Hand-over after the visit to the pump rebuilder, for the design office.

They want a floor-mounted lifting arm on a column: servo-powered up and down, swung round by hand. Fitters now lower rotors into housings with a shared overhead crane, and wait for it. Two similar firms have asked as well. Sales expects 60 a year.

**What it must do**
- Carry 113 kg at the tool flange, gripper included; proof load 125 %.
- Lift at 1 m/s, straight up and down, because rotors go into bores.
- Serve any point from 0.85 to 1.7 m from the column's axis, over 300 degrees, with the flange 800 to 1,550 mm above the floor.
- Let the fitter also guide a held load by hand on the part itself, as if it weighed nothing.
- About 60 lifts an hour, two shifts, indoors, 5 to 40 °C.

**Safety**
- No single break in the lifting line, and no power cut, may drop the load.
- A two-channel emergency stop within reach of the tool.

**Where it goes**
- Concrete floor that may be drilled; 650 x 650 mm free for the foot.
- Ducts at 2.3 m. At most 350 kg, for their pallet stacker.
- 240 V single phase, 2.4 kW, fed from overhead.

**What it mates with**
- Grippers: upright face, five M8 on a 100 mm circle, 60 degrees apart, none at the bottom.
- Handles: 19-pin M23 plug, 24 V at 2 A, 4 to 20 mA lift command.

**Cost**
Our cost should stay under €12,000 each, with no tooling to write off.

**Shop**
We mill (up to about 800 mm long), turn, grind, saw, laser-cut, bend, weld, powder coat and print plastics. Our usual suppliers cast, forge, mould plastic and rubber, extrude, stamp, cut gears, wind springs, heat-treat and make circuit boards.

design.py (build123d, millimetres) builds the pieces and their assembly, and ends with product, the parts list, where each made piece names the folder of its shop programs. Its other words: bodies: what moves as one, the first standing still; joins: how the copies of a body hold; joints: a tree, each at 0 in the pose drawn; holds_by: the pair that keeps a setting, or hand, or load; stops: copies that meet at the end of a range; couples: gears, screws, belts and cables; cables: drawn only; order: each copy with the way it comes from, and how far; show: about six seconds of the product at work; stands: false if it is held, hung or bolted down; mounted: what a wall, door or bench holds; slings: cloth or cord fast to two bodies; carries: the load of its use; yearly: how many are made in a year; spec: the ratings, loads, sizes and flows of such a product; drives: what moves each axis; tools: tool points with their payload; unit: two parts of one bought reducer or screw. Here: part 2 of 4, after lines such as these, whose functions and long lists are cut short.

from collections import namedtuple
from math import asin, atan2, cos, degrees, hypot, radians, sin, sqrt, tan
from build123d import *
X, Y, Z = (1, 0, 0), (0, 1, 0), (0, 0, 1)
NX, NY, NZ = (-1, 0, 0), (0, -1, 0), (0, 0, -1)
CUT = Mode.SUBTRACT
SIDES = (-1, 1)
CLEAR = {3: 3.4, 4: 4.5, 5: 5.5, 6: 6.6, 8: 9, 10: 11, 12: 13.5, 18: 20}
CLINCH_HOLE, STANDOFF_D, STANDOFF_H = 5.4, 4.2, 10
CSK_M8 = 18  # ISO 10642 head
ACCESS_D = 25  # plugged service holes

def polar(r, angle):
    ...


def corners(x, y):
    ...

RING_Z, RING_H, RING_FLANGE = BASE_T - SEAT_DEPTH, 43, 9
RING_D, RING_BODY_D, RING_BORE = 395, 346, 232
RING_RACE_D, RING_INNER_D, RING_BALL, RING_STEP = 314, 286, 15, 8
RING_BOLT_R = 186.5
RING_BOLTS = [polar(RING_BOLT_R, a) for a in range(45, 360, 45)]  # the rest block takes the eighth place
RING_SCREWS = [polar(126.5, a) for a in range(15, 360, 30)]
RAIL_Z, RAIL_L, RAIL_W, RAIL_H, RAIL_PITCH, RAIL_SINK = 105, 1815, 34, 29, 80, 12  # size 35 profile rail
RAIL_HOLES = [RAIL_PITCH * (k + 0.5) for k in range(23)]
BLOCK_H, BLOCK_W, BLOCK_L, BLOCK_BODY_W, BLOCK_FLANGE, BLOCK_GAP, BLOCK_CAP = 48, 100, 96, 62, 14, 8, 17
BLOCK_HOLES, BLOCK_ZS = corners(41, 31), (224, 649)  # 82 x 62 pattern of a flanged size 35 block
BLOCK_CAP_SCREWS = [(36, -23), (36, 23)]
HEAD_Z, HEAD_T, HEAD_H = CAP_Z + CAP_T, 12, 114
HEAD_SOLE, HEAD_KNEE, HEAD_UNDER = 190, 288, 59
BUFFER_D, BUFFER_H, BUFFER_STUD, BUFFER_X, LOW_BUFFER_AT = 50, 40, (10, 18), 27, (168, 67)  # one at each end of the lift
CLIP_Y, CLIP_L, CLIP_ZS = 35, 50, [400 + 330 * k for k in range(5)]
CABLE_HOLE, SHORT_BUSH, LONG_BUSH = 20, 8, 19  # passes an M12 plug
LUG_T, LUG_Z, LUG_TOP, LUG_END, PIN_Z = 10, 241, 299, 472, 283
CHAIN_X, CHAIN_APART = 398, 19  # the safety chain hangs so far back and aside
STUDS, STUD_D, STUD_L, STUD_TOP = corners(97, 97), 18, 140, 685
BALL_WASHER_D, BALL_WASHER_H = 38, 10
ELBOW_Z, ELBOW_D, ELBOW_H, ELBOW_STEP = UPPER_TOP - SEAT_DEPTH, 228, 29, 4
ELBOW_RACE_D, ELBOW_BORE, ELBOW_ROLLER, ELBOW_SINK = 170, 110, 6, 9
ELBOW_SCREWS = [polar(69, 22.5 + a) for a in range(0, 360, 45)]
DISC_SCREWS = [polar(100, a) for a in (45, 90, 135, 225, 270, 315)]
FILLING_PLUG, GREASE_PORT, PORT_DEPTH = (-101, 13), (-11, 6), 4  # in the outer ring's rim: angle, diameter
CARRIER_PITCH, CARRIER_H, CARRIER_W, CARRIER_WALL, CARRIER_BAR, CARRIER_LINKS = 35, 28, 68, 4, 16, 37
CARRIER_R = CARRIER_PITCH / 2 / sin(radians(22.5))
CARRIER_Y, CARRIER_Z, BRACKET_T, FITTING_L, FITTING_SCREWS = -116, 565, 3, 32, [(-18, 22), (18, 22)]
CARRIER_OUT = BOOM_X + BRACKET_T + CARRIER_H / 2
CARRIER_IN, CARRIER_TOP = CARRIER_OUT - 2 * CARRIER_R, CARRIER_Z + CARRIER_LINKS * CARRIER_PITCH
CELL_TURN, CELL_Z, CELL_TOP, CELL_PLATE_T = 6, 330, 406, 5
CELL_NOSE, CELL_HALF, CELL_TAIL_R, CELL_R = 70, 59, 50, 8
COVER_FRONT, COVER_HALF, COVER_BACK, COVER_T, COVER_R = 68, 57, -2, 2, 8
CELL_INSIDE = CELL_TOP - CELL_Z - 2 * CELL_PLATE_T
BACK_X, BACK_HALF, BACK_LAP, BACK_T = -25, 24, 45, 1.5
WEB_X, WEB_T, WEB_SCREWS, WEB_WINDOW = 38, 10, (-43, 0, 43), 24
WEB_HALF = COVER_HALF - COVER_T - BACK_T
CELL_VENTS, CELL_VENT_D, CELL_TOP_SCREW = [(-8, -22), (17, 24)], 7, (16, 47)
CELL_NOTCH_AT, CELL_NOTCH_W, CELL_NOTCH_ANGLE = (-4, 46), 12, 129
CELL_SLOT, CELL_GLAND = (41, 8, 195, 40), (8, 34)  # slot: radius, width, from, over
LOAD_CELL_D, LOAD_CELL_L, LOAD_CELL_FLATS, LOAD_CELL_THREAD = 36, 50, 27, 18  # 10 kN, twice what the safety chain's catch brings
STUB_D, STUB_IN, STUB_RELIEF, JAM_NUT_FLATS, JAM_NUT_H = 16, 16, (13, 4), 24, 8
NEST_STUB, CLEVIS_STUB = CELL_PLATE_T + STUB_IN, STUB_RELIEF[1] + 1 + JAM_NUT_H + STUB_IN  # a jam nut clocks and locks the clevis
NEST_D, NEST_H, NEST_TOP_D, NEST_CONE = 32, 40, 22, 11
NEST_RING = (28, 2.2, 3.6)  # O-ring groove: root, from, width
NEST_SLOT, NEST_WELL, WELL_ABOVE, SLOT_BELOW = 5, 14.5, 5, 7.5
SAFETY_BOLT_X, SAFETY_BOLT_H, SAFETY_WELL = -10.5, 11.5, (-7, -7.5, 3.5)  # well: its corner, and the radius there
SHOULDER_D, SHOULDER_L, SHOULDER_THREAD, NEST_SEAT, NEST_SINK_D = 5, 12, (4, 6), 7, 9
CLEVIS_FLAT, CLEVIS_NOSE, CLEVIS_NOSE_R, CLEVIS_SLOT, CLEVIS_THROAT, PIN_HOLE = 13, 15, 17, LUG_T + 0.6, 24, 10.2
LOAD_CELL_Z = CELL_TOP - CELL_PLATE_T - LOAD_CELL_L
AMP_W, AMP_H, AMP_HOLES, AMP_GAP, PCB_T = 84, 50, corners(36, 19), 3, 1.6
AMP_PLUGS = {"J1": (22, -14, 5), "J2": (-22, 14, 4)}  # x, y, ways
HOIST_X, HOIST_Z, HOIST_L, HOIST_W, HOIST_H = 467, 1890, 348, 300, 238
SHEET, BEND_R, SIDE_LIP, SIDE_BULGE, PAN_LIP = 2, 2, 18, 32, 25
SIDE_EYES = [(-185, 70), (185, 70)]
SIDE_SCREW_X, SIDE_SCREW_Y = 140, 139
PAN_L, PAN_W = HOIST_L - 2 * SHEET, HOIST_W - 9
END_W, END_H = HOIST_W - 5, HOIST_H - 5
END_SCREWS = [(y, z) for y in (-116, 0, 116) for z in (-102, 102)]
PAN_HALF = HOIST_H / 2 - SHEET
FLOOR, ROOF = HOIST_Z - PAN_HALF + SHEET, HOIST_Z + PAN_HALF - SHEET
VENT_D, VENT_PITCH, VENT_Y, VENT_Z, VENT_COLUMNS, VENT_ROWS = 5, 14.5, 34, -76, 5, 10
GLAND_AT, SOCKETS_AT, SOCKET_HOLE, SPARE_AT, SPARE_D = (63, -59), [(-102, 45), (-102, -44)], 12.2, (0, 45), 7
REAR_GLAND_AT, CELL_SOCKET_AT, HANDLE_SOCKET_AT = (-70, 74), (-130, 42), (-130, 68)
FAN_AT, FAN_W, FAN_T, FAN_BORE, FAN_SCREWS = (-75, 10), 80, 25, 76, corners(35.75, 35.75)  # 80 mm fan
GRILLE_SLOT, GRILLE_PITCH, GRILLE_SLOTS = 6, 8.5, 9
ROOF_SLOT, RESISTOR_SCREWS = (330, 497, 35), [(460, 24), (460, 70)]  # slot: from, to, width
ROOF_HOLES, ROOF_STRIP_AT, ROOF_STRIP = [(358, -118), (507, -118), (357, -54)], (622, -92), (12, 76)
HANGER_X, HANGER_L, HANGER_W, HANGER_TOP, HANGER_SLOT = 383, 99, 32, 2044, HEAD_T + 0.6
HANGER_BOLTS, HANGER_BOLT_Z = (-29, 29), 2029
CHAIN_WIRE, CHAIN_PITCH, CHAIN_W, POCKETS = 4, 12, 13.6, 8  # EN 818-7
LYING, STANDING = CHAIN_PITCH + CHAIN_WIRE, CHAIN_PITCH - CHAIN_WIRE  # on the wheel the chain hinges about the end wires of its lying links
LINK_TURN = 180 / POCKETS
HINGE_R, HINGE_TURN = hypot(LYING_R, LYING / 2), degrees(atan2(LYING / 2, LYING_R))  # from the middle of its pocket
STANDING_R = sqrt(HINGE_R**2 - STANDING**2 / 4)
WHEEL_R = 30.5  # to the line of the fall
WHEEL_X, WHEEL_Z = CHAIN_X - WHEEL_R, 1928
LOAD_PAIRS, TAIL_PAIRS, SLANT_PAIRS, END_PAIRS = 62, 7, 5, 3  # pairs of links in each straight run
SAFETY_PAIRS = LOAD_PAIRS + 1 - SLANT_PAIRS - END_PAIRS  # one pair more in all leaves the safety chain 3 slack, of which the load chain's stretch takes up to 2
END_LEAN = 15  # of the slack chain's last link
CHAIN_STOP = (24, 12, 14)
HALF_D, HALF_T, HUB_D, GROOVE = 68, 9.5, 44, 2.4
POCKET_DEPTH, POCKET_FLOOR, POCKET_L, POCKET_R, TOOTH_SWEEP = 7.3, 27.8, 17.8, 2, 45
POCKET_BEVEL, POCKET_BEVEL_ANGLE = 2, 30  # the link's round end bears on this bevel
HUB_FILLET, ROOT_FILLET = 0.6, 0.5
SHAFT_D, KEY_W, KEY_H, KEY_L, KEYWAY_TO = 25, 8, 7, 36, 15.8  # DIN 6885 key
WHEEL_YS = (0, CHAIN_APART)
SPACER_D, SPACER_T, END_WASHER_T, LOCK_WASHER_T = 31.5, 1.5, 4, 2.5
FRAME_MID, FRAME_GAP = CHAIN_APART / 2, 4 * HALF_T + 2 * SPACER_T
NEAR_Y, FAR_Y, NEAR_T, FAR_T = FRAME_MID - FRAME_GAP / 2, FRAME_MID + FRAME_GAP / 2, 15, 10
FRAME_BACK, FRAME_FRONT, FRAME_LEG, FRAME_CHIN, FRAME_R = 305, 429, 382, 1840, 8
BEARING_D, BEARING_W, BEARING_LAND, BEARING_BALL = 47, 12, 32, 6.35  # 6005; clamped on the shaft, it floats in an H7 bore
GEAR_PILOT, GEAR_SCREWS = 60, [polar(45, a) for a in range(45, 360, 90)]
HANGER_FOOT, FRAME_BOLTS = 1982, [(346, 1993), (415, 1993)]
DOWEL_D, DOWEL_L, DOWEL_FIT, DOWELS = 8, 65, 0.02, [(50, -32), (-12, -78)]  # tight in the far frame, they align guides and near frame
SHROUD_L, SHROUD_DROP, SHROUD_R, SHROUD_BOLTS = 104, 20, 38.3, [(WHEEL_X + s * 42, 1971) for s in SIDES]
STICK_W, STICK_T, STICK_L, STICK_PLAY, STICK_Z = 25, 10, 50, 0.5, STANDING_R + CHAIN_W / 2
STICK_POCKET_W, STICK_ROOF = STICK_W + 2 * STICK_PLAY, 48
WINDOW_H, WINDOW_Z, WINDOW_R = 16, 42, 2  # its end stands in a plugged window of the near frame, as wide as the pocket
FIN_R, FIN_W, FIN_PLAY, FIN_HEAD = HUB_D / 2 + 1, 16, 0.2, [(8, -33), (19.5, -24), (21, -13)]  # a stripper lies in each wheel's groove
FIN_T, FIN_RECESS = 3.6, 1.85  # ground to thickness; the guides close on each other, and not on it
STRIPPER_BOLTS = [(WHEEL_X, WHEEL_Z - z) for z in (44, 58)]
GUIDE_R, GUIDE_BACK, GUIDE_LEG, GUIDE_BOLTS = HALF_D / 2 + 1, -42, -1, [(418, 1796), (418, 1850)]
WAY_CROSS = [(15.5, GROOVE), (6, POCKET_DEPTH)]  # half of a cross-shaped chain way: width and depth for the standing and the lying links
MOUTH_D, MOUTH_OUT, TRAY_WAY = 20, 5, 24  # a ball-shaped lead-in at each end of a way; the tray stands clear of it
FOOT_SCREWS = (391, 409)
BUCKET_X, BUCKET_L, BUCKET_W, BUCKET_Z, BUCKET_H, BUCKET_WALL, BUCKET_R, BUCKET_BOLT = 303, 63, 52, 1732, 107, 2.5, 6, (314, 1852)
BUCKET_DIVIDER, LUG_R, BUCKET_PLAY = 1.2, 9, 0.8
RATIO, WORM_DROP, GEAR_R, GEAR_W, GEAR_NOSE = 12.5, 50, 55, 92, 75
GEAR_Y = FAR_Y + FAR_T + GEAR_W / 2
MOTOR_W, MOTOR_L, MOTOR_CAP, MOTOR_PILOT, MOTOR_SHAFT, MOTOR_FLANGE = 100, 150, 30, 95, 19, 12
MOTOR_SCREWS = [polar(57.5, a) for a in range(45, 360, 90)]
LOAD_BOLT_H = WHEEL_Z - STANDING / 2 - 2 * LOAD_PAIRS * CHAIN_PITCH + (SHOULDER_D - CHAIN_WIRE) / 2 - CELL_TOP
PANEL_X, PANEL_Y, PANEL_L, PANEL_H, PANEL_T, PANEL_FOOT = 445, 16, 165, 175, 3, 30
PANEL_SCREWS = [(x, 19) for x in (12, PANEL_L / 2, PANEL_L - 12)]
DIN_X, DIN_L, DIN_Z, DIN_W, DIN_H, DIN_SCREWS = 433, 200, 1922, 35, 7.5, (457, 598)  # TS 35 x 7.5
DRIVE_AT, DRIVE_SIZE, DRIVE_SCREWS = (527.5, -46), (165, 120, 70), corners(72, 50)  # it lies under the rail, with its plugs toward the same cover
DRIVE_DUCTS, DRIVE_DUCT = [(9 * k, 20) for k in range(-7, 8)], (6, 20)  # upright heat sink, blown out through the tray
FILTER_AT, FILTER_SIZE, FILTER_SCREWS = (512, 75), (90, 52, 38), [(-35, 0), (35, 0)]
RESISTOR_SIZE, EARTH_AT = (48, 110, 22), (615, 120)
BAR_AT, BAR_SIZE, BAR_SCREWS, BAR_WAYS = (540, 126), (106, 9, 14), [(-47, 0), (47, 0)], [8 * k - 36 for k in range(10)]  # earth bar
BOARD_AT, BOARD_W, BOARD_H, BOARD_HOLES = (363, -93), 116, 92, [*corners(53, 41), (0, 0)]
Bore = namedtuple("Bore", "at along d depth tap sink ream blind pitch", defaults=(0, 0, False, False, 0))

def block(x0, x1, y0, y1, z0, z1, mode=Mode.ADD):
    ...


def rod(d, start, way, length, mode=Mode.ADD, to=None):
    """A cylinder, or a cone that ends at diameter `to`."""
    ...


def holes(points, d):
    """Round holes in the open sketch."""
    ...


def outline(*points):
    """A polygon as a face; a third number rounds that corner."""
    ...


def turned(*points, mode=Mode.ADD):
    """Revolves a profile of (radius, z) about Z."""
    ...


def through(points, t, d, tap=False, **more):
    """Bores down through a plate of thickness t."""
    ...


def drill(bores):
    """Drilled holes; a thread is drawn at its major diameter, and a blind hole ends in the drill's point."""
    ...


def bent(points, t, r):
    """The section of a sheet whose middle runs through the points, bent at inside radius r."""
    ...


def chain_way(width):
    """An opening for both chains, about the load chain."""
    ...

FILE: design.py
# ---- Load cell unit
def stub(z, way, length):
    """The M16 stub that screws into the load cell, with its thread relief."""
    (root, relief), r = STUB_RELIEF, STUB_D / 2
    turned((0, z), (root / 2, z), (root / 2, z + way * relief), (r, z + way * relief), (r, z + way * (length - 1.5)), (r - 1.5, z + way * length), (0, z + way * length))


def anchor(x, z):
    """The holes for an anchor screw's head, shoulder and thread."""
    plain_l, (thread_d, _) = SHOULDER_L + 0.5, SHOULDER_THREAD
    seat, rest = (x, -NEST_SEAT, z), NEST_SEAT + NEST_D / 2 - plain_l
    return [Bore(seat, NY, NEST_SINK_D, NEST_D / 2), Bore(seat, Y, SHOULDER_D, plain_l), Bore((x, plain_l - NEST_SEAT, z), Y, thread_d, rest, rest)]


ANCHORS_IN_NEST = [anchor(0, LOAD_BOLT_H), anchor(SAFETY_BOLT_X, SAFETY_BOLT_H)]


def safety_well():
    x, y, r = SAFETY_WELL
    return outline((x, y, r), (x, NEST_D), (-NEST_D, NEST_D), (-NEST_D, y))


def make_chain_nest():
    """Both slots run out through the top, and each second link has a well; the safety chain's also takes the hook spanner that tightens the nest."""
    (root, low, wide), r = NEST_RING, NEST_D / 2
    with BuildPart() as p:
        turned((0, 0), (r, 0), (r, low), (root / 2, low), (root / 2, low + wide), (r, low + wide), (r, NEST_H - NEST_CONE), (NEST_TOP_D / 2, NEST_H), (0, NEST_H))
        stub(0, -1, NEST_STUB)
        rod(NEST_WELL, (0, 0, LOAD_BOLT_H + WELL_ABOVE), Z, NEST_H, CUT)
        extrude(Pos(0, 0, SAFETY_BOLT_H + WELL_ABOVE) * safety_well(), NEST_H, dir=Z, mode=CUT)
        block(-r, r, -NEST_SLOT / 2, NEST_SLOT / 2, LOAD_BOLT_H - SLOT_BELOW, NEST_H, CUT)
        with BuildSketch(Plane((SAFETY_BOLT_X + SLOT_BELOW, 0, SAFETY_BOLT_H - SLOT_BELOW + NEST_H), x_dir=Z, z_dir=NX)):
            SlotOverall(2 * NEST_H, NEST_SLOT)
        extrude(amount=r, mode=CUT)
        drill([bore for bores in ANCHORS_IN_NEST for bore in bores])
    return p.part


CLEVIS_L = LOAD_CELL_Z + STUB_IN - CLEVIS_STUB - PIN_Z
CLEVIS_FLAT_L = CLEVIS_THROAT + 10


def make_clevis():
    with BuildPart() as p:
        rod(NEST_D, (0, 0, -CLEVIS_NOSE), Z, CLEVIS_L + CLEVIS_NOSE)
        stub(CLEVIS_L, 1, CLEVIS_STUB)
        with BuildSketch(Plane.XZ):  # round nose
            Rectangle(2 * NEST_D, NEST_D, align=(Align.CENTER, Align.MAX))
            with Locations((0, CLEVIS_NOSE_R - CLEVIS_NOSE)):
                Circle(CLEVIS_NOSE_R, mode=CUT)
        extrude(amount=NEST_D, both=True, mode=CUT)
        for s in SIDES:
            block(-NEST_D, NEST_D, s * CLEVIS_FLAT, s * NEST_D, -NEST_D, CLEVIS_FLAT_L, CUT)
        with BuildSketch(Plane.YZ):
            SlotOverall(2 * CLEVIS_THROAT, CLEVIS_SLOT, rotation=90)
        extrude(amount=NEST_D, both=True, mode=CUT)
        rod(PIN_HOLE, (0, -NEST_D, 0), Y, 2 * NEST_D, CUT)
    return p.part


def cell_plate_blank(top):
    radius, width, start, over = CELL_SLOT
    with BuildSketch() as s:
        Circle(CELL_TAIL_R)
        add(outline((COVER_BACK - 2, -CELL_HALF, 3), (CELL_NOSE, -CELL_HALF, CELL_R), (CELL_NOSE, CELL_HALF, CELL_R), (COVER_BACK - 2, CELL_HALF, 3)))
        SlotArc(Edge.make_circle(radius, start_angle=start, end_angle=start + over), width, mode=CUT)  # for a handle's coiled cable
        holes([(WEB_X, y) for y in WEB_SCREWS], CLEAR[4])
        holes([(0, 0)], STUB_D + 0.5 if top else NEST_D + 3)  # the clevis hangs free, so all load passes through the cell
        if top:
            holes(CELL_VENTS, CELL_VENT_D)
            SlotCenterPoint(Vector(CELL_NOTCH_AT) + polar(CELL_NOTCH_W, CELL_NOTCH_ANGLE), CELL_NOTCH_AT, CELL_NOTCH_W, mode=CUT)
    return s.sketch


CELL_TOP_BORES = through([CELL_TOP_SCREW], CELL_PLATE_T, 4, tap=True)


def make_cell_top():
    with BuildPart() as p:
        extrude(cell_plate_blank(top=True), CELL_PLATE_T)
        drill(CELL_TOP_BORES)
    return p.part


CELL_BOTTOM_BORES = through([CELL_GLAND], CELL_PLATE_T, 12, tap=True, pitch=1.5)  # M12 x 1.5 gland


def make_cell_bottom():
    with BuildPart() as p:
        extrude(cell_plate_blank(top=False), CELL_PLATE_T)
        drill(CELL_BOTTOM_BORES)
    return p.part


WEB_BORES = [
    *[Bore((x, s * CELL_INSIDE / 2, WEB_T / 2), (0, -s, 0), 4, 14, 11) for x in WEB_SCREWS for s in SIDES],
    *[Bore((s * WEB_HALF, 0, WEB_T / 2), (-s, 0, 0), 4, 14, 11) for s in SIDES],
    *through(AMP_HOLES, WEB_T, 3, tap=True),
]
WEB_NOTCHES = [(x, y / abs(y)) for x, y, _ in AMP_PLUGS.values()]  # wires pass the board's edges here


def cell_web_blank():
    with BuildSketch() as s:
        Rectangle(2 * WEB_HALF, CELL_INSIDE)
        with Locations(*[(x, side * CELL_INSIDE / 2) for x, side in WEB_NOTCHES]):
            RectangleRounded(16, WEB_WINDOW, 4, mode=CUT)
    return s.sketch


def make_cell_web():
    with BuildPart() as p:
        extrude(cell_web_blank(), WEB_T)
        drill(WEB_BORES)
    return p.part


COVER_H = CELL_INSIDE - 1
COVER_PATH = [(x, s * (COVER_HALF - COVER_T / 2)) for x, s in ((COVER_BACK, -1), (COVER_FRONT - COVER_T / 2, -1), (COVER_FRONT - COVER_T / 2, 1), (COVER_BACK, 1))]
BACK_SIDE = WEB_HALF + BACK_T / 2
BACK_PATH = [(BACK_LAP, BACK_SIDE), (0, BACK_SIDE), (BACK_X, BACK_HALF), (BACK_X, -BACK_HALF), (0, -BACK_SIDE), (BACK_LAP, -BACK_SIDE)]


def make_cell_cover():
    with BuildPart() as p:
        extrude(bent(COVER_PATH, COVER_T, COVER_R), COVER_H)
        rod(CLEAR[4], (WEB_X, -COVER_HALF, COVER_H / 2), Y, 2 * COVER_HALF, CUT)
    return p.part


def make_cell_back():
    with BuildPart() as p:
        extrude(bent(BACK_PATH, BACK_T, BEND_R), COVER_H)
        rod(CLEAR[4], (WEB_X, -COVER_HALF, COVER_H / 2), Y, 2 * COVER_HALF, CUT)
    return p.part


def board(w, h, mounts):
    with BuildPart() as p:
        with BuildSketch():
            Rectangle(w, h)
            holes(mounts, 3.2)
        extrude(amount=PCB_T)
    return p.part


def make_amplifier_board():
    return board(AMP_W, AMP_H, AMP_HOLES)


def make_interface_board():
    return board(BOARD_W, BOARD_H, BOARD_HOLES)


# ---- Hoist mechanism
HANGER_SHOULDER, HANGER_CHIN, HANGER_THROAT = ROOF - 1, ROOF + 1, HEAD_Z + HEAD_UNDER - 1
HANGER_HOLES = [(x, HANGER_BOLT_Z) for x in (*HANGER_BOLTS, 0)] + [(x - HANGER_X, z) for x, z in FRAME_BOLTS]
HANGER_BORES = [Bore((x, FAR_Y, z - HANGER_FOOT), NY, 8.5, FAR_Y + HANGER_W / 2) for x, z in HANGER_HOLES]


def make_hanger():
    """About its middle along the boom, from its foot."""
    with BuildPart() as p:
        block(-HANGER_L / 2, HANGER_L / 2, -HANGER_W / 2, HANGER_W / 2, HANGER_CHIN - HANGER_FOOT, HANGER_TOP - HANGER_FOOT)
        block(-HANGER_L / 2, HANGER_L / 2, NEAR_Y, HANGER_W / 2, 0, HANGER_CHIN - HANGER_FOOT)
        block(-HANGER_L / 2, HANGER_L / 2, NEAR_Y, FAR_Y, 0, HANGER_SHOULDER - HANGER_FOOT)
        block(-HANGER_L / 2, HANGER_L / 2, -HANGER_SLOT / 2, HANGER_SLOT / 2, HANGER_THROAT - HANGER_FOOT, HANGER_TOP, CUT)
        drill(HANGER_BORES)
    return p.part


def from_shaft(points):
    return [(x - WHEEL_X, z - WHEEL_Z) for x, z in points]


SPACER_BOLTS = [*SHROUD_BOLTS, *GUIDE_BOLTS, *STRIPPER_BOLTS, BUCKET_BOLT]


def frame_blank():
    """About the chain wheels' shaft."""
    points = from_shaft([(FRAME_BACK, FRAME_CHIN), (FRAME_LEG, FRAME_CHIN), (FRAME_LEG, FLOOR), (FRAME_FRONT, FLOOR), (FRAME_FRONT, ROOF), (FRAME_BACK, ROOF)])
    with BuildSketch() as s:
        add(outline(*[(*p, r) for p, r in zip(points, (FRAME_R, 2, 2, 2, 4, FRAME_R))]))
    return s.sketch


def foot_bores(t):
    return [Bore((x - WHEEL_X, FLOOR - WHEEL_Z, t / 2), Y, 5, 13, 10) for x in FOOT_SCREWS]


NEAR_BORES = [
    *through(from_shaft(FRAME_BOLTS), NEAR_T, 8.5), *through(from_shaft(SPACER_BOLTS), NEAR_T, CLEAR[6]),
    *through(DOWELS, NEAR_T, DOWEL_D + DOWEL_FIT, ream=True),
]
FAR_BORES = [
    *through(from_shaft(FRAME_BOLTS), FAR_T, 8.5), *through(from_shaft(SPACER_BOLTS), FAR_T, 6, tap=True),
    *through(DOWELS, FAR_T, DOWEL_D - DOWEL_FIT, ream=True), *through(GEAR_SCREWS, FAR_T, CLEAR[8], sink=CSK_M8),
]


def near_frame_blank():
    with BuildSketch() as s:
        add(frame_blank())
        with Locations((0, WINDOW_Z)):
            RectangleRounded(STICK_POCKET_W, WINDOW_H, WINDOW_R, mode=CUT)
    return s.sketch


def make_near_frame():
    with BuildPart() as p:
        extrude(near_frame_blank(), NEAR_T)
        drill(through([(0, 0)], NEAR_T, BEARING_D, sink=BEARING_D + 1) + NEAR_BORES + foot_bores(NEAR_T))
    return p.part


def make_far_frame():
    """Faced on both sides: the gearbox places the wheels from one, and the guides stack on the other."""
    with BuildPart() as p:
        extrude(frame_blank(), FAR_T)
        rod(GEAR_PILOT, (0, 0, 0), Z, FAR_T, CUT)
        drill(FAR_BORES + foot_bores(FAR_T))
    return p.part


def chain_pocket(grow=0):
    """The seat of one lying link. Each flank is an arc about the next link's hinge, so that links swing in and out freely."""
    seat, hinge = Vector(POCKET_FLOOR + POCKET_R, POCKET_L / 2 - POCKET_R), Vector(polar(HINGE_R, 2 * LINK_TURN - HINGE_TURN))
    corner, out = POCKET_R + grow, HALF_D / 2 + 8
    flank = (hinge - seat).length - corner
    root, knee, tip = seat - Vector(corner, 0), seat + (hinge - seat).normalized() * corner, hinge + Vector(polar(flank, LINK_TURN - 90 + TOOTH_SWEEP))
    with BuildSketch() as s:
        with BuildLine():
            RadiusArc(root, knee, corner)
            RadiusArc(knee, tip, -flank)
            Line(tip, (out, tip.Y))
            mirror(about=Plane.XZ)
            Line(root, (root.X, -root.Y))
            Line((out, tip.Y), (out, -tip.Y))
        make_face()
    return s.sketch


def make_wheel_half():
    """Two of these, face to face, are one pocket wheel for 4 x 12 chain."""
    bore, rim, hub, web = SHAFT_D / 2, HALF_D / 2, HUB_D / 2, HALF_T - GROOVE
    with BuildPart() as pocket:
        extrude(Plane.XY.offset(HALF_T - POCKET_DEPTH) * chain_pocket(), POCKET_DEPTH - GROOVE - POCKET_BEVEL, dir=Z)
        fillet(pocket.edges().group_by(Axis.Z)[0], ROOT_FILLET)
        loft([Pos(0, 0, web - POCKET_BEVEL) * chain_pocket(), Pos(0, 0, web) * chain_pocket(POCKET_BEVEL * tan(radians(POCKET_BEVEL_ANGLE)))], ruled=True)
    with BuildPart() as p:
        turned((bore, 0), (rim, 0), (rim, web), (hub, web, HUB_FILLET), (hub, HALF_T), (bore + 0.5, HALF_T), (bore, HALF_T - 0.5))
        with PolarLocations(0, POCKETS):
            add(pocket.part, mode=CUT)
        block(0, KEYWAY_TO, -KEY_W / 2, KEY_W / 2, 0, HALF_T, CUT)
    return p.part


def make_shaft_spacer():
    return ring(SHAFT_D + 0.3, SPACER_D, SPACER_T)


def make_shaft_washer():
    return ring(CLEAR[8], SPACER_D, END_WASHER_T)


def shroud_profile():
    half, top = SHROUD_L / 2, HANGER_FOOT - WHEEL_Z
    with BuildSketch() as s:
        add(outline((-half, -SHROUD_DROP), (half, -SHROUD_DROP), (half, top), (-half, top)))
        with Locations((0, -SHROUD_R)):
            SlotCenterToCenter(2 * SHROUD_R, 2 * SHROUD_R, rotation=90, mode=CUT)
    return s.sketch


SHROUD_BORES = through(from_shaft(SHROUD_BOLTS), FRAME_GAP, CLEAR[6])


def make_chain_shroud():
    with BuildPart() as p:
        extrude(shroud_profile(), FRAME_GAP)
        block(-STICK_POCKET_W / 2, STICK_POCKET_W / 2, 0, STICK_ROOF, 0, FRAME_GAP, CUT)
        drill(SHROUD_BORES)
    return p.part


def make_graphite_stick():
    with BuildPart() as p:
        block(-STICK_W / 2, STICK_W / 2, 0, STICK_T, 0, STICK_L)
    return p.part


STRIPPER_BORES = through(from_shaft(STRIPPER_BOLTS), FIN_T, CLEAR[6])


def stripper_stem(width):
    with BuildSketch() as s:
        SlotCenterPoint((0, STRIPPER_BORES[0].at[1]), STRIPPER_BORES[1].at[:2], width)
    return s.sketch


def chain_stripper_blank():
    with BuildSketch() as s:
        add(stripper_stem(FIN_W))
        add(outline(*FIN_HEAD, *[(-x, y) for x, y in FIN_HEAD[::-1]]))
        Circle(FIN_R, mode=CUT)
    return s.sketch


def make_chain_stripper():
    """Peels a chain out of the pockets, on either side."""
    with BuildPart() as p:
        extrude(chain_stripper_blank(), FIN_T)
        drill(STRIPPER_BORES)
    return p.part


# Three plates, parted in the planes of the two wheels, enclose a cross-shaped way into and out of each wheel.
GUIDE_CHIN, GUIDE_SOLE, GUIDE_FRONT = FRAME_CHIN - WHEEL_Z, FLOOR - WHEEL_Z, FRAME_FRONT - WHEEL_X
OUTER_GUIDE_T = (FRAME_GAP - CHAIN_APART) / 2
SLANT_FROM, SLANT_TO_X = Vector(STANDING_R, -STANDING / 2), WHEEL_R - CHAIN_APART  # the safety chain is led back within its wheel's plane
SLANT = asin((SLANT_FROM.X - SLANT_TO_X) / (2 * SLANT_PAIRS * CHAIN_PITCH))
WAY_TOP = MOUTH_OUT - SHROUD_DROP
SLACK_WAY = [(-WHEEL_R, WAY_TOP), (-WHEEL_R, GUIDE_CHIN - MOUTH_OUT)]
LOAD_WAY = [(WHEEL_R, WAY_TOP), (WHEEL_R, GUIDE_SOLE - MOUTH_OUT)]
SAFETY_WAY = [
    (SLANT_FROM.X + (WAY_TOP - SLANT_FROM.Y) * tan(SLANT), WAY_TOP), (SLANT_TO_X, SLANT_FROM.Y - 2 * SLANT_PAIRS * CHAIN_PITCH * cos(SLANT)), (SLANT_TO_X, GUIDE_SOLE - MOUTH_OUT),
]
GUIDES = {  # thickness, and the way in the face at each height
    "Load guide": (OUTER_GUIDE_T, {0: LOAD_WAY}), "Chain guide": (CHAIN_APART, {0: SAFETY_WAY, CHAIN_APART: LOAD_WAY}), "Safety guide": (OUTER_GUIDE_T, {OUTER_GUIDE_T: SAFETY_WAY}),
}


def guide_blank():
    with BuildSketch() as s:
        add(outline((GUIDE_BACK, -SHROUD_DROP), (GUIDE_BACK, GUIDE_CHIN), (GUIDE_LEG, GUIDE_CHIN, 2), (GUIDE_LEG, GUIDE_SOLE), (GUIDE_FRONT, GUIDE_SOLE), (GUIDE_FRONT, -SHROUD_DROP)))
        Circle(GUIDE_R, mode=CUT)
    return s.sketch


def guide_bores(t):
    return through(from_shaft(GUIDE_BOLTS + STRIPPER_BOLTS), t, CLEAR[6]) + through(DOWELS, t, DOWEL_D + DOWEL_FIT, ream=True)


def channel(way, width):
    with BuildSketch() as s:
        for a, b in zip(way, way[1:]):
            SlotCenterPoint((Vector(a) + Vector(b)) / 2, b, width)
    return s.sketch


def guide(t, ways):
    """About the chain wheels' shaft."""
    with BuildPart() as p:
        extrude(guide_blank(), t)
        for z, fall in ways.items():
            extrude(Pos(0, 0, z) * stripper_stem(FIN_W + 2 * FIN_PLAY), FIN_RECESS, both=True, mode=CUT)
            for way in (fall, SLACK_WAY):
                for width, depth in WAY_CROSS:
                    extrude(Pos(0, 0, z) * channel(way, width), depth, both=True, mode=CUT)
                with Locations((*way[0], z), (*way[-1], z)):
                    Sphere(MOUTH_D / 2, mode=CUT)
        drill(guide_bores(t))
    return p.part


def make_load_guide():
    return guide(*GUIDES["Load guide"])


def make_chain_guide():
    return guide(*GUIDES["Chain guide"])


def make_safety_guide():
    return guide(*GUIDES["Safety guide"])


def make_load_bucket():
    """From its rear lower corner on the frame's middle plane; it is roofed but for its mouth under the guide."""
    x, z, wide, wall = BUCKET_BOLT[0] - BUCKET_X, BUCKET_BOLT[1] - BUCKET_Z, FRAME_GAP / 2, BUCKET_WALL
    with BuildPart() as p:
        with BuildSketch():
            add(outline((0, 0), (0, -BUCKET_W, BUCKET_R), (BUCKET_L, -BUCKET_W, BUCKET_R), (BUCKET_L, 0)))
        extrude(amount=BUCKET_H)
        with BuildSketch(Plane.XY.offset(wall)):
            add(outline((wall, -BUCKET_DIVIDER), *[(end, wall - BUCKET_W, BUCKET_R - wall) for end in (wall, BUCKET_L - wall)], (BUCKET_L - wall, -BUCKET_DIVIDER)))
        extrude(amount=BUCKET_H - 2 * wall, mode=CUT)
        block(x + LUG_R, BUCKET_L - wall, -wide, -BUCKET_DIVIDER, wall, BUCKET_H, CUT)
        with BuildSketch(Plane.XZ):
            add(outline((1, BUCKET_H - 30), (x + LUG_R, BUCKET_H - 5), (x + LUG_R, z + LUG_R, LUG_R - 1), (1, z + LUG_R, LUG_R - 1)))
            holes([(x, z)], CLEAR[6])
        extrude(amount=wide)
    return p.part


def make_safety_bucket():
    with BuildPart() as p:
        add(make_load_bucket())
        mirror(about=Plane.XZ, mode=Mode.REPLACE)
    return p.part


# ---- Hoist case
SIDE_SCREWS = corners(SIDE_SCREW_X, SIDE_SCREW_Y)
PAN_PATH = [(s * (PAN_L - SHEET) / 2, z) for s, z in ((-1, PAN_LIP), (-1, SHEET / 2), (1, SHEET / 2), (1, PAN_LIP))]
PAN_NUTS = [(y, PAN_HALF - z) for y, z in END_SCREWS if z > 0]
FRAME_FEET = [(x, y) for x in FOOT_SCREWS for y in (NEAR_Y - NEAR_T / 2, FAR_Y + FAR_T / 2)]
BAY_PATTERNS = [(DRIVE_AT, DRIVE_SCREWS), (FILTER_AT, FILTER_SCREWS), (BAR_AT, BAR_SCREWS), ((PANEL_X, PANEL_Y), PANEL_SCREWS)]
BAY_SCREWS = [(at[0] + x, at[1] + y) for at, pattern in BAY_PATTERNS for x, y in pattern]
BOARD_POSTS = [(BOARD_AT[0] + x, BOARD_AT[1] + y) for x, y in BOARD_HOLES]


def in_case(points, flip=1):
    return [(x - HOIST_X, flip * y) for x, y in points]

def tray_openings():
    with BuildSketch() as s:
        for points, d in ((SIDE_SCREWS + in_case([EARTH_AT]), CLINCH_HOLE), (in_case(FRAME_FEET), CLEAR[5]), (in_case(BAY_SCREWS), CLEAR[4]), (in_case(BOARD_POSTS), STANDOFF_D)):
            with Locations(*points):
                Circle(d / 2)
        with Locations((CHAIN_X - HOIST_X, 0)):
            add(chain_way(TRAY_WAY))
            add(channel([(-CHAIN_APART, CHAIN_APART), (-2 * CHAIN_APART, CHAIN_APART)], TRAY_WAY))
        with Locations(*in_case([(DRIVE_AT[0] + x, DRIVE_AT[1] + y) for x, y in DRIVE_DUCTS])):
            Rectangle(*DRIVE_DUCT)
        with Locations((BUCKET_X + BUCKET_L / 2 - HOIST_X, FRAME_MID)):
            RectangleRounded(BUCKET_L + 2 * BUCKET_PLAY, 2 * (BUCKET_W + BUCKET_PLAY), BUCKET_R)
    return s.sketch


def top_cover_openings():
    """As it lies upside down."""
    start, end, width = ROOF_SLOT
    with BuildSketch() as s:
        for points, d in ((SIDE_SCREWS, CLINCH_HOLE), (in_case(RESISTOR_SCREWS, -1), CLEAR[5]), (in_case(ROOF_HOLES, -1), 4)):
            with Locations(*points):
                Circle(d / 2)
        with Locations(((start + end) / 2 - HOIST_X, 0)):
            RectangleRounded(end - start, width, 2)
    return s.sketch


def pan(openings):
    with BuildPart() as p:
        extrude(Plane.XZ * bent(PAN_PATH, SHEET, BEND_R), PAN_W / 2, both=True)
        extrude(openings, SHEET, dir=Z, mode=CUT)
        drill([Bore((s * PAN_L / 2, y, z), (-s, 0, 0), CLINCH_HOLE, SHEET) for s in SIDES for y, z in PAN_NUTS])
    return p.part


def make_tray():
    return pan(tray_openings())


def make_top_cover():
    return pan(top_cover_openings())


PANEL_PATH = [(PANEL_FOOT, PANEL_T / 2), (PANEL_T / 2, PANEL_T / 2), (PANEL_T / 2, PANEL_H)]
PANEL_BORES = through(PANEL_SCREWS, PANEL_T, CLINCH_HOLE) + [Bore((x - PANEL_X, PANEL_T, DIN_Z - FLOOR), NY, CLINCH_HOLE, PANEL_T) for x in DIN_SCREWS]


def make_rail_panel():
    """From the foot of its face"""
    with BuildPart() as p:
        extrude(Plane.YZ * bent(PANEL_PATH, PANEL_T, PANEL_T), PANEL_L, dir=X)
        drill(PANEL_BORES)
    return p.part


def roof_strip_blank():
    with BuildSketch() as s:
        RectangleRounded(*ROOF_STRIP, 2)
    return s.sketch


def make_roof_strip():
    with BuildPart() as p:
        extrude(roof_strip_blank(), SHEET)
    return p.part


VENTS = [(s * (VENT_Y + i * VENT_PITCH), VENT_Z + j * VENT_PITCH) for s in SIDES for i in range(VENT_COLUMNS) for j in range(VENT_ROWS)]


FRONT_PORTS = [(GLAND_AT, 20.2, 24), (SPARE_AT, SPARE_D, 0), *[(at, SOCKET_HOLE, 13) for at in SOCKETS_AT]]  # place, diameter, room kept free of vents
FAN_HOLES = [(FAN_AT[0] + y, FAN_AT[1] + z) for y, z in FAN_SCREWS]


def front_cover_blank():
    with BuildSketch() as s:
        Rectangle(END_W, END_H)
        holes(END_SCREWS, CLEAR[4])
        holes([v for v in VENTS if all(hypot(v[0] - at[0], v[1] - at[1]) > room for at, _, room in FRONT_PORTS)], VENT_D)
        for at, d, _ in FRONT_PORTS:
            holes([at], d)
    return s.sketch


def make_front_cover():
    with BuildPart() as p:
        extrude(front_cover_blank(), SHEET)
    return p.part


def rear_cover_blank():
    """The fan's grille is its only vent, so that the air crosses the whole case"""
    with BuildSketch() as s:
        Rectangle(END_W, END_H)
        holes(END_SCREWS + FAN_HOLES, CLEAR[4])
        holes([REAR_GLAND_AT], 20.2)
        holes([CELL_SOCKET_AT, HANDLE_SOCKET_AT], SOCKET_HOLE)
        for k in range(GRILLE_SLOTS):
            up = (k - (GRILLE_SLOTS - 1) / 2) * GRILLE_PITCH
            with Locations((FAN_AT[0], FAN_AT[1] + up)):
                SlotOverall(round(2 * sqrt((FAN_BORE / 2) ** 2 - up**2)), GRILLE_SLOT, mode=CUT)
    return s.sketch


def make_rear_cover():
    with BuildPart() as p:
        extrude(rear_cover_blank(), SHEET)
    return p.part


SIDE_PATH = [(s * (HOIST_H - SHEET) / 2, z) for s, z in ((-1, SIDE_LIP), (-1, SHEET / 2), (1, SHEET / 2), (1, SIDE_LIP))]
SIDE_FLAT, SIDE_SCREW_UP = HOIST_H / 2 - SHEET - BEND_R, HOIST_W / 2 - SIDE_SCREW_Y


def side_ears():
    with BuildSketch() as s:
        with BuildLine():
            ThreePointArc((HOIST_L / 2, -SIDE_FLAT), (HOIST_L / 2 + SIDE_BULGE, 0), (HOIST_L / 2, SIDE_FLAT))
            Line((HOIST_L / 2, SIDE_FLAT), (HOIST_L / 2, -SIDE_FLAT))
        make_face()
        mirror(about=Plane.YZ)
        holes(SIDE_EYES, 4)
    return s.sketch


def make_side_cover():
    with BuildPart() as p:
        extrude(Plane.YZ * bent(SIDE_PATH, SHEET, BEND_R), HOIST_L / 2, both=True)
        extrude(side_ears(), SHEET, dir=Z)
        drill([Bore((x, y, SIDE_SCREW_UP), (0, -y / abs(y), 0), CLEAR[4], SHEET) for x, y in corners(SIDE_SCREW_X, HOIST_H / 2)])
    return p.part


# ---- Standard parts
def ring(bore, d, h):
    with BuildPart() as p:
        with BuildSketch():
            Circle(d / 2)
            if bore:
                Circle(bore / 2, mode=CUT)
        extrude(amount=h)
    return p.part


def hexagon(flats, z, h, mode=Mode.ADD):
    extrude(Plane.XY.offset(z) * outline(*[polar(flats / sqrt(3), a) for a in range(0, 360, 60)]), h, mode=mode)


def shank(d, length, top=0):
    turned((0, top), (0, -length), (0.4 * d, -length), (d / 2, 0.1 * d - length), (d / 2, top))


def make_screw(standard, d, length):
    with BuildPart() as p:
        shank(d, length)
        if standard == "ISO4762":
            r, key = {3: (2.75, 2.5), 4: (3.5, 3), 5: (4.25, 4), 6: (5, 5), 8: (6.5, 6), 10: (8, 8), 12: (9, 10)}[d]
            turned((0, 0), (r, 0), (r, 0.9 * d), (r - 0.09 * d, d), (0, d))
            hexagon(key, 0.45 * d, d, CUT)
        elif standard == "ISO7380":
            r, key = {3: (2.85, 2), 4: (3.8, 2.5), 5: (4.75, 3), 6: (5.25, 4), 10: (8.75, 6)}[d]
            turned((0, 0), (r, 0), (r, 0.08 * d), (0.8 * r, 0.38 * d, 0.5 * d), (0.42 * r, 0.55 * d), (0, 0.55 * d))
            hexagon(key, 0.2 * d, d, CUT)
        elif standard == "ISO10642":
            turned((0, 0), (0, -0.62 * d), (d / 2, -0.62 * d), (1.12 * d, 0))
            hexagon(5, -0.44 * d, d, CUT)
        elif standard == "ISO4017":
            add(make_nut(0, *{12: (18, 7.5)}[d]))
    return p.part


def make_nut(d, flats, h, collar=0):
    r, corner = flats / 2, flats / sqrt(3)
    edge = 0.8 * (corner - r)
    with BuildPart() as p:
        hexagon(flats, 0, h)
        turned((d / 2, 0), (r - 0.01, 0), (corner + 0.01, edge), (corner + 0.01, h - edge), (r - 0.01, h), (d / 2, h), mode=Mode.INTERSECT)
        if collar:
            turned((d / 2, h), (0.47 * flats, h), (0.4 * flats, h + collar), (d / 2, h + collar))
    return p.part


def make_stud():
    with BuildPart() as p:
        rod(STUD_D, (0, 0, 0), NZ, STUD_L)
        chamfer(p.edges().filter_by(GeomType.CIRCLE), 0.6)
    return p.part


def make_ball_washer():
    r, bore = BALL_WASHER_D / 2, STUD_D / 2 + 0.5
    with BuildPart() as p:
        turned((bore, 0), (r, 0), (r, 5), (r - 2.5, 5.5), (r - 1, 7.5), (r - 1, BALL_WASHER_H), (bore, BALL_WASHER_H))
    return p.part


def make_clinch_nut():
    with BuildPart() as p:
        turned((2, -0.9), (CLINCH_HOLE / 2, -0.9), (CLINCH_HOLE / 2, 0), (3.95, 0), (3.95, 2), (2, 2))
    return p.part


def make_o_ring():
    """A bumper round the nest; it seals nothing."""
    with BuildPart() as p:
        Torus(NEST_RING[0] / 2 + 1.5, 1.5)
    return p.part


def make_buffer():
    with BuildPart() as p:
        rod(BUFFER_D, (0, 0, 0), Z, BUFFER_H)
        shank(*BUFFER_STUD)
    return p.part


def make_shoulder_screw():
    thread_d, thread_l = SHOULDER_THREAD
    with BuildPart() as p:
        rod(8.5, (0, 0, 0), Z, 4.5)
        hexagon(4, 2, 3, CUT)
        rod(SHOULDER_D - 0.04, (0, 0, 0), NZ, SHOULDER_L)
        shank(thread_d, SHOULDER_L + thread_l)
    return p.part


def make_dowel():
    with BuildPart() as p:
        rod(DOWEL_D, (0, 0, 0), Z, DOWEL_L)
        chamfer(p.edges().filter_by(GeomType.CIRCLE), 0.8)
    return p.part


def make_hole_plug():
    r = ACCESS_D / 2
    with BuildPart() as p:
        turned((0, 1.5), (r + 1.5, 1.5), (r + 1.5, 0), (r + 0.5, 0), (r + 0.5, -4), (r - 0.5, -6), (r - 3, -6), (r - 3, -1), (0, -1))
    return p.part


def make_window_plug():
    """Solid; it reaches to the end of the stick."""
    with BuildPart() as p:
        for grow, height in ((2, 1.5), (0.3, STICK_L + 2 * STICK_PLAY - FRAME_GAP - NEAR_T)):
            with BuildSketch():
                RectangleRounded(STICK_POCKET_W + 2 * grow, WINDOW_H + 2 * grow, WINDOW_R + grow)
            extrude(amount=height)
    return p.part


def make_cable_clip():
    with BuildPart() as p:
        block(0, 10, -5, 5, -CLIP_L / 2, CLIP_L / 2)
        block(1.5, 8.7, -1.8, 1.8, -CLIP_L / 2, CLIP_L / 2, CUT)
    return p.part


def make_gland(d, flats, length, bore):
    with BuildPart() as p:
        rod(d, (0, 0, -8), Z, length + 8)
        hexagon(flats, 0, 3.5)
        hexagon(flats - 0.5, 5.5, length - 11)
        turned((0, length - 5.5), (flats / 2, length - 5.5), (flats / 2, length - 3), (d / 2, length), (0, length))
        rod(bore, (0, 0, -8), Z, length + 8, CUT)
    return p.part


def make_cable_bush(length, hole=16):
    r, bore = CABLE_HOLE / 2 + 0.2, hole / 2
    with BuildPart() as p:
        turned((bore, -length), (r - 0.5, -length), (r + 0.6, 1.5 - length), (r, 1.5 - length), (r, 0), (r + 2, 0), (r + 2, 1.5), (bore, 1.5))
    return p.part


def make_lip_seal(d):
    """For a shaft of 30."""
    with BuildPart() as p:
        turned((d / 2, 0), (d / 2, 7), (d / 2 - 2, 7), (d / 2 - 2, 2), (17, 2), (17, 6), (14.4, 5), (14.6, 3), (15.5, 0))
    return p.part


# ---- Bought units: bearings and guide
def make_slew_outer_ring():
    race, top = RING_RACE_D / 2, RING_H
    with BuildPart() as p:
        turned((race + 1, RING_STEP), (RING_BODY_D / 2, RING_STEP), (RING_BODY_D / 2, top - RING_FLANGE), (RING_D / 2, top - RING_FLANGE), (RING_D / 2, top), (race + 1, top))
        with Locations((0, 0, RING_H / 2)):
            Torus(race, RING_BALL / 2 + 0.05, mode=CUT)
        drill(through([(RING_BOLT_R, 0), *RING_BOLTS], top, CLEAR[12]))
    return p.part


def make_slew_inner_ring():
    race, top = RING_RACE_D / 2, RING_H - RING_STEP
    with BuildPart() as p:
        turned((RING_BORE / 2, 0), (race - 1, 0), (race - 1, top), (RING_INNER_D / 2, top), (RING_INNER_D / 2, RING_FLANGE), (RING_BORE / 2, RING_FLANGE))
        with Locations((0, 0, RING_H / 2)):
            Torus(race, RING_BALL / 2)  # the row of balls
        drill(through(RING_SCREWS, RING_FLANGE, CLEAR[12]))
    return p.part


def roller_row(grow):
    r, z, size = ELBOW_RACE_D / 2, (ELBOW_H + ELBOW_STEP) / 2, ELBOW_ROLLER + grow
    return (r - size, z), (r, z - size), (r + size, z), (r, z + size)


def make_elbow_outer_ring():
    top, middle = ELBOW_STEP + ELBOW_H, ELBOW_STEP + ELBOW_H / 2
    with BuildPart() as p:
        turned((ELBOW_RACE_D / 2 + 1, ELBOW_STEP), (ELBOW_D / 2, ELBOW_STEP), (ELBOW_D / 2, top), (ELBOW_RACE_D / 2 + 1, top))
        turned(*roller_row(0.07), mode=CUT)
        drill([Bore((x, y, top), NZ, 8, 16) for x, y in DISC_SCREWS])
        for (angle, d), face, eye in ((FILLING_PLUG, 1.5, 6), (GREASE_PORT, 0.5, 2)):  # the plug with its extractor hole, and a flush grease nipple, both below the rim
            mouth, inward = (*polar(ELBOW_D / 2, angle), middle), (*polar(-1, angle), 0)
            drill([Bore(mouth, inward, d - 1, face + 0.5, sink=d), Bore(mouth, inward, eye, PORT_DEPTH)])
    return p.part


def make_elbow_inner_ring():
    with BuildPart() as p:
        turned((ELBOW_BORE / 2, 0), (ELBOW_RACE_D / 2 - 1, 0), (ELBOW_RACE_D / 2 - 1, ELBOW_H), (ELBOW_BORE / 2, ELBOW_H))
        turned(*roller_row(0))  # the crossed rollers
        drill(through(ELBOW_SCREWS, ELBOW_H, CLEAR[8]) + [Bore((x, y, ELBOW_H), NZ, 14, ELBOW_SINK) for x, y in ELBOW_SCREWS])
    return p.part


def rail_profile(grow=0):
    half = [(0, RAIL_W / 2), (8, RAIL_W / 2), (12, RAIL_W / 2 - 4), (17, RAIL_W / 2 - 4), (21, RAIL_W / 2), (RAIL_H - 3, RAIL_W / 2), (RAIL_H + grow, RAIL_W / 2 - 3)]
    return outline(*[(x, y + grow) for x, y in half], *[(x, -y - grow) for x, y in half[::-1]])


def make_rail():
    with BuildPart() as p:
        extrude(rail_profile(), RAIL_L)
        drill([Bore((RAIL_H, 0, z), NX, d, depth) for z in RAIL_HOLES for d, depth in ((CLEAR[8], RAIL_H), (14, RAIL_SINK))])
    return p.part


BLOCK_END_BORES = [Bore((x, y, s * BLOCK_L / 2), (0, 0, -s), 3, 9) for x, y in BLOCK_CAP_SCREWS for s in SIDES]


def make_runner_block():
    with BuildPart() as p:
        block(BLOCK_GAP, BLOCK_H, -BLOCK_BODY_W / 2, BLOCK_BODY_W / 2, -BLOCK_L / 2, BLOCK_L / 2)
        block(BLOCK_H - BLOCK_FLANGE, BLOCK_H, -BLOCK_W / 2, BLOCK_W / 2, -BLOCK_L / 2, BLOCK_L / 2)
        extrude(rail_profile(0.04), BLOCK_L, both=True, mode=CUT)
        drill([Bore((BLOCK_H, y, z), NX, 10, BLOCK_FLANGE) for y, z in BLOCK_HOLES] + BLOCK_END_BORES)
    return p.part


def make_block_cap():
    with BuildPart() as p:
        block(BLOCK_GAP, BLOCK_H - 2, -BLOCK_BODY_W / 2, BLOCK_BODY_W / 2, 0, BLOCK_CAP)
        extrude(rail_profile(0.2), BLOCK_CAP, mode=CUT)
        drill(through(BLOCK_CAP_SCREWS, BLOCK_CAP, CLEAR[3]) + [Bore((x, y, BLOCK_CAP), NZ, 6, 3.5) for x, y in BLOCK_CAP_SCREWS])
    return p.part


# ---- Bought units: gearbox (about its output axis) and motor (from its flange)
WORM_AXIS = (0, 0, -WORM_DROP)
WORM_BEARINGS, OUTPUT_BEARINGS = ((-55, 17, 40, 12), (44, 30, 55, 13)), (-38, 25)  # place, bore, outside, width
SHAFT_END, SHAFT_SHOULDER = NEAR_Y - BEARING_W + 0.5 - GEAR_Y, FAR_Y - SPACER_T - GEAR_Y


def on_worm(x):
    return (x, 0, -WORM_DROP)


def make_gearbox_case():
    half = GEAR_W / 2
    with BuildPart() as p:
        rod(2 * GEAR_R, (0, -half, 0), Y, GEAR_W)
        block(-62, 64, -36, 36, -WORM_DROP - 35, -14)
        block(GEAR_NOSE - 12, GEAR_NOSE, -MOTOR_W / 2, MOTOR_W / 2, -WORM_DROP - MOTOR_W / 2, -WORM_DROP + MOTOR_W / 2)
        rod(GEAR_PILOT - 0.04, (0, -half, 0), NY, 4)
        rod(82, (0, -24, 0), Y, 48, CUT)  # oil room
        rod(55, (0, -38, 0), Y, 76, CUT)
        rod(47, (0, -half - 4, 0), Y, half * 2, CUT)
        rod(40, on_worm(-55), X, 140, CUT)
        rod(55, on_worm(44), X, 40, CUT)
        rod(MOTOR_PILOT, on_worm(GEAR_NOSE), NX, 4, CUT)
        drill([Bore((x, -half, z), Y, 8, 16) for x, z in GEAR_SCREWS] + [Bore((GEAR_NOSE, y, z - WORM_DROP), NX, 8, 12) for y, z in MOTOR_SCREWS])
    return p.part


def make_worm():
    bore = MOTOR_SHAFT / 2
    with BuildPart() as p:
        turned((0, -54), (8.5, -54), (8.5, -43), (11, -43), (11, -22), (13, -22), (13, 22), (11, 22), (11, 29), (18, 33), (18, 44), (15, 44), (15, 69), (bore, 69), (bore, 34), (0, 34))
        block(0, bore + 2.8, -3, 3, 36, 69, CUT)
    return p.part


def make_worm_wheel():
    with BuildPart() as p:
        turned((15, -25), (19, -25), (19, -8), (28, -8), (28, -11), (36.5, -11), (36.5, 11), (28, 11), (28, 8), (19, 8), (19, 25), (15, 25))
    return p.part


def make_output_shaft():
    """Along Z from its free end."""
    r, shoulder = SHAFT_D / 2, SHAFT_SHOULDER - SHAFT_END
    with BuildPart() as p:
        turned((4, 0), (r - 0.5, 0), (r, 0.5), (r, shoulder), (15, shoulder), (15, 37 - SHAFT_END), (0, 37 - SHAFT_END), (0, 20), (4, 20))
        block(r - 4, r, -KEY_W / 2, KEY_W / 2, shoulder - KEY_L - 1, shoulder - 1, CUT)
    return p.part


def make_key():
    with BuildPart() as p:
        block(SHAFT_D / 2 - 4, SHAFT_D / 2 - 4 + KEY_H, -KEY_W / 2, KEY_W / 2, -KEY_L / 2, KEY_L / 2)
    return p.part


MOTOR_PLUGS = {"power": (70, 24), "brake": (112, 14), "encoder": (138, 16)}  # along the motor, size


def make_motor_case():
    """Along Z; its plugs stand on +Y and point to -X."""
    half, corner = MOTOR_W / 2, 30
    with BuildPart() as p:
        with BuildSketch():
            RectangleRounded(MOTOR_W, MOTOR_W, 3)
            holes(MOTOR_SCREWS, CLEAR[8])
        extrude(amount=MOTOR_FLANGE)
        with BuildSketch() as body:
            Rectangle(MOTOR_W, MOTOR_W)
            chamfer(body.vertices(), corner)
        extrude(amount=MOTOR_L)
        rod(MOTOR_PILOT - 0.04, (0, 0, 0), NZ, 3)
        rod(70, (0, 0, MOTOR_L), Z, MOTOR_CAP)
        turned((0, -3), (15, -3), (15, 0), (23.5, 0), (23.5, 14), (44, 14), (44, 138), (17.5, 138), (17.5, 149), (12, 149), (12, 152), (32, 152), (32, 177), (0, 177), mode=CUT)
        for z, size in MOTOR_PLUGS.values():
            block(-18, 12, half, half + size + 2, z - size / 2, z + size / 2)
    return p.part


def ball_row(grow):
    """The row of balls, which keeps the outer ring on the inner."""
    return Pos(0, 0, BEARING_W / 2) * Solid.make_torus((SHAFT_D + BEARING_D) / 4, BEARING_BALL / 2 + grow)


def make_bearing_inner_ring():
    with BuildPart() as p:
        turned((SHAFT_D / 2, 0), (BEARING_LAND / 2, 0), (BEARING_LAND / 2, BEARING_W), (SHAFT_D / 2, BEARING_W))
        add(ball_row(0.03), mode=CUT)
    return p.part


def make_bearing_outer_ring():
    """With its balls and its two seals."""
    with BuildPart() as p:
        turned((BEARING_LAND / 2 + 0.05, 0), (BEARING_D / 2, 0), (BEARING_D / 2, BEARING_W), (BEARING_LAND / 2 + 0.05, BEARING_W))
        add(ball_row(0))
    return p.part


def make_motor_rotor():
    r = MOTOR_SHAFT / 2
    with BuildPart() as p:
        turned((0, -40), (r - 0.5, -40), (r, -39.5), (r, -1), (10, -1), (10, 14), (13, 14), (13, 24), (25, 24), (25, 100), (11, 100), (11, 108),
               (38, 108), (38, 112), (10, 112), (10, 138), (7.5, 138), (7.5, 149), (4, 149), (4, 168), (0, 168))
        block(0, r + 2.5, -3, 3, -37, -8)
    return p.part


# ---- Bought units: chains and carrier
def chain_links(hinges):
    """Links from hinge to hinge; the short spans stand square to the wheels' shaft."""
    wire, straight = CHAIN_WIRE - 0.2, CHAIN_PITCH + 2 * CHAIN_WIRE - CHAIN_W
    with BuildPart() as link:
        with BuildSketch():
            for r, mode in ((CHAIN_W / 2, Mode.ADD), (CHAIN_W / 2 - wire, CUT)):
                add(outline(*[(s * (straight / 2 + x), s * y) for s in SIDES for x, y in (polar(r, a) for a in range(-90, 91, 45))]), mode=mode)
        extrude(amount=wire / 2, both=True)
        chamfer(link.edges().filter_by(Plane.XY), 0.32 * wire)
    links = []
    for a, b in zip(hinges, hinges[1:]):
        way = (b - a).normalized()
        lying = way.cross(Vector(Y))
        links.append(link.part.solid().moved(Location(Plane((a + b) / 2, x_dir=way, z_dir=lying.cross(way) if (b - a).length < CHAIN_PITCH else lying))))
    return links


def run_on(hinges, spans, way=NZ):
    for span in spans:
        hinges = hinges + [hinges[-1] + Vector(way) * span]
    return hinges


def over_wheel(y):
    """From the bucket over the wheel, to where the load chain leaves it."""
    angles = [LINK_TURN * k + s * HINGE_TURN for k in range(-1, POCKETS + 2, 2) for s in SIDES][1:-1]
    return run_on([Vector(WHEEL_X + x, y, WHEEL_Z + z) for x, z in (polar(HINGE_R, a) for a in angles)], [LYING, STANDING] * TAIL_PAIRS)[::-1]


def make_chain_pair():
    """The load chain hangs plumb on the cell's axis; the safety chain hangs behind it, and its last links bow in to their screw."""
    load = run_on(over_wheel(WHEEL_YS[0]), [LYING, STANDING] * LOAD_PAIRS)
    safety = run_on(over_wheel(WHEEL_YS[1]), [LYING, STANDING] * SLANT_PAIRS, (-sin(SLANT), 0, -cos(SLANT)))
    safety = run_on(safety, [LYING, STANDING] * SAFETY_PAIRS)
    lean = Vector(-sin(radians(END_LEAN)), 0, cos(radians(END_LEAN)))
    seat = Vector(CHAIN_X + SAFETY_BOLT_X, 0, CELL_TOP + SAFETY_BOLT_H) - lean * (SHOULDER_D - CHAIN_WIRE) / 2
    end = [seat + lean * STANDING, seat]
    safety = run_on(safety, ([LYING, STANDING] * END_PAIRS)[:-1], (end[0] - safety[-1]).normalized())
    with BuildPart() as end_stops:  # clamped on each chain's last link, too wide for the guide
        with Locations(load[0], safety[0]):
            Box(*CHAIN_STOP)
    return Compound(chain_links(load) + chain_links(safety) + chain_links(end) + list(end_stops.part.solids()))


LOOP_Z = CARRIER_Z - CARRIER_PITCH / 2  # the half link above the loop is used up at the bottom of the lift
CARRIER_PINS = [
    *[(CARRIER_IN, CARRIER_TOP - k * CARRIER_PITCH) for k in range(CARRIER_LINKS + 1)],
    *[(CARRIER_IN + CARRIER_R + x, LOOP_Z + z) for x, z in (polar(CARRIER_R, 202.5 + 45 * k) for k in range(4))],
    (CARRIER_OUT, CARRIER_Z),
]


def make_cable_carrier():
    """In the plane of its bend, from one side."""
    spans = [(Vector(*a), Vector(*b)) for a, b in zip(CARRIER_PINS, CARRIER_PINS[1:])]
    links = [Location((a + b) / 2, degrees(atan2(b.Y - a.Y, b.X - a.X))) for a, b in spans]
    with BuildPart() as p:
        with BuildSketch() as band:
            with Locations(*links):
                RectangleRounded(CARRIER_PITCH + 4, CARRIER_H, 5)
            with Locations(*CARRIER_PINS):
                Circle(CARRIER_H / 2 - 0.7)
            holes(CARRIER_PINS, 8)
        extrude(amount=CARRIER_WALL)
        extrude(Plane.XY.offset(CARRIER_W) * band.sketch, -CARRIER_WALL)
        with BuildSketch(Plane.XY.offset(CARRIER_WALL)):
            with Locations(*links):
                with Locations(*[(0, s * (CARRIER_H / 2 - 1.5)) for s in SIDES]):
                    Rectangle(CARRIER_BAR, 3)
        extrude(amount=CARRIER_W - 2 * CARRIER_WALL)
    return p.part


def make_carrier_end():
    """From its pivot upward; its back lies on the bracket."""
    half, wide = CARRIER_H / 2, CARRIER_W / 2
    with BuildPart() as p:
        block(-half, half, -wide, wide, half + 0.5, FITTING_L)
        block(-half + 4, half, CARRIER_WALL - wide, wide - CARRIER_WALL, 0, FITTING_L, CUT)
        block(half - 3, half, -wide, wide, FITTING_L - 4, FITTING_L)
        for s in SIDES:
            block(-8, 8, s * (wide - CARRIER_WALL - 0.1), s * (wide - 2 * CARRIER_WALL), -6, half + 6)
            block(-8, 8, s * (wide - 1), s * (wide - 2 * CARRIER_WALL), half + 0.5, half + 6)
            rod(7.8, (0, s * (wide - 2 * CARRIER_WALL), 0), (0, s, 0), 2 * CARRIER_WALL)
        drill([Bore((-half, y, z), X, CLEAR[5], 4) for y, z in FITTING_SCREWS])
    return p.part


# ---- Bought units: electrics
def make_load_cell():
    with BuildPart() as p:
        r, bore, top, deep = LOAD_CELL_D / 2, STUB_D / 2, LOAD_CELL_L, LOAD_CELL_THREAD
        turned((bore, 0), (r - 3, 0), (r - 3, 10), (r, 12), (r, top - 12), (r - 3, top - 10), (r - 3, top), (bore, top), (bore, top - deep), (0, top - deep), (0, deep), (bore, deep))
        for s in SIDES:
            for z in (0, top - 10):
                block(-r, r, s * LOAD_CELL_FLATS / 2, s * r, z, z + 10, CUT)
    return p.part


def make_din_rail():
    with BuildPart() as p:
        hat = [(-DIN_W / 2, DIN_H - 0.5), (-13, DIN_H - 0.5), (-13, 0.5), (13, 0.5), (13, DIN_H - 0.5), (DIN_W / 2, DIN_H - 0.5)]
        extrude(Plane.YZ * bent(hat, 1, 0.5), DIN_L)
        drill([Bore((x - DIN_X, 0, 1), NZ, CLEAR[4], 1) for x in DIN_SCREWS])
    return p.part
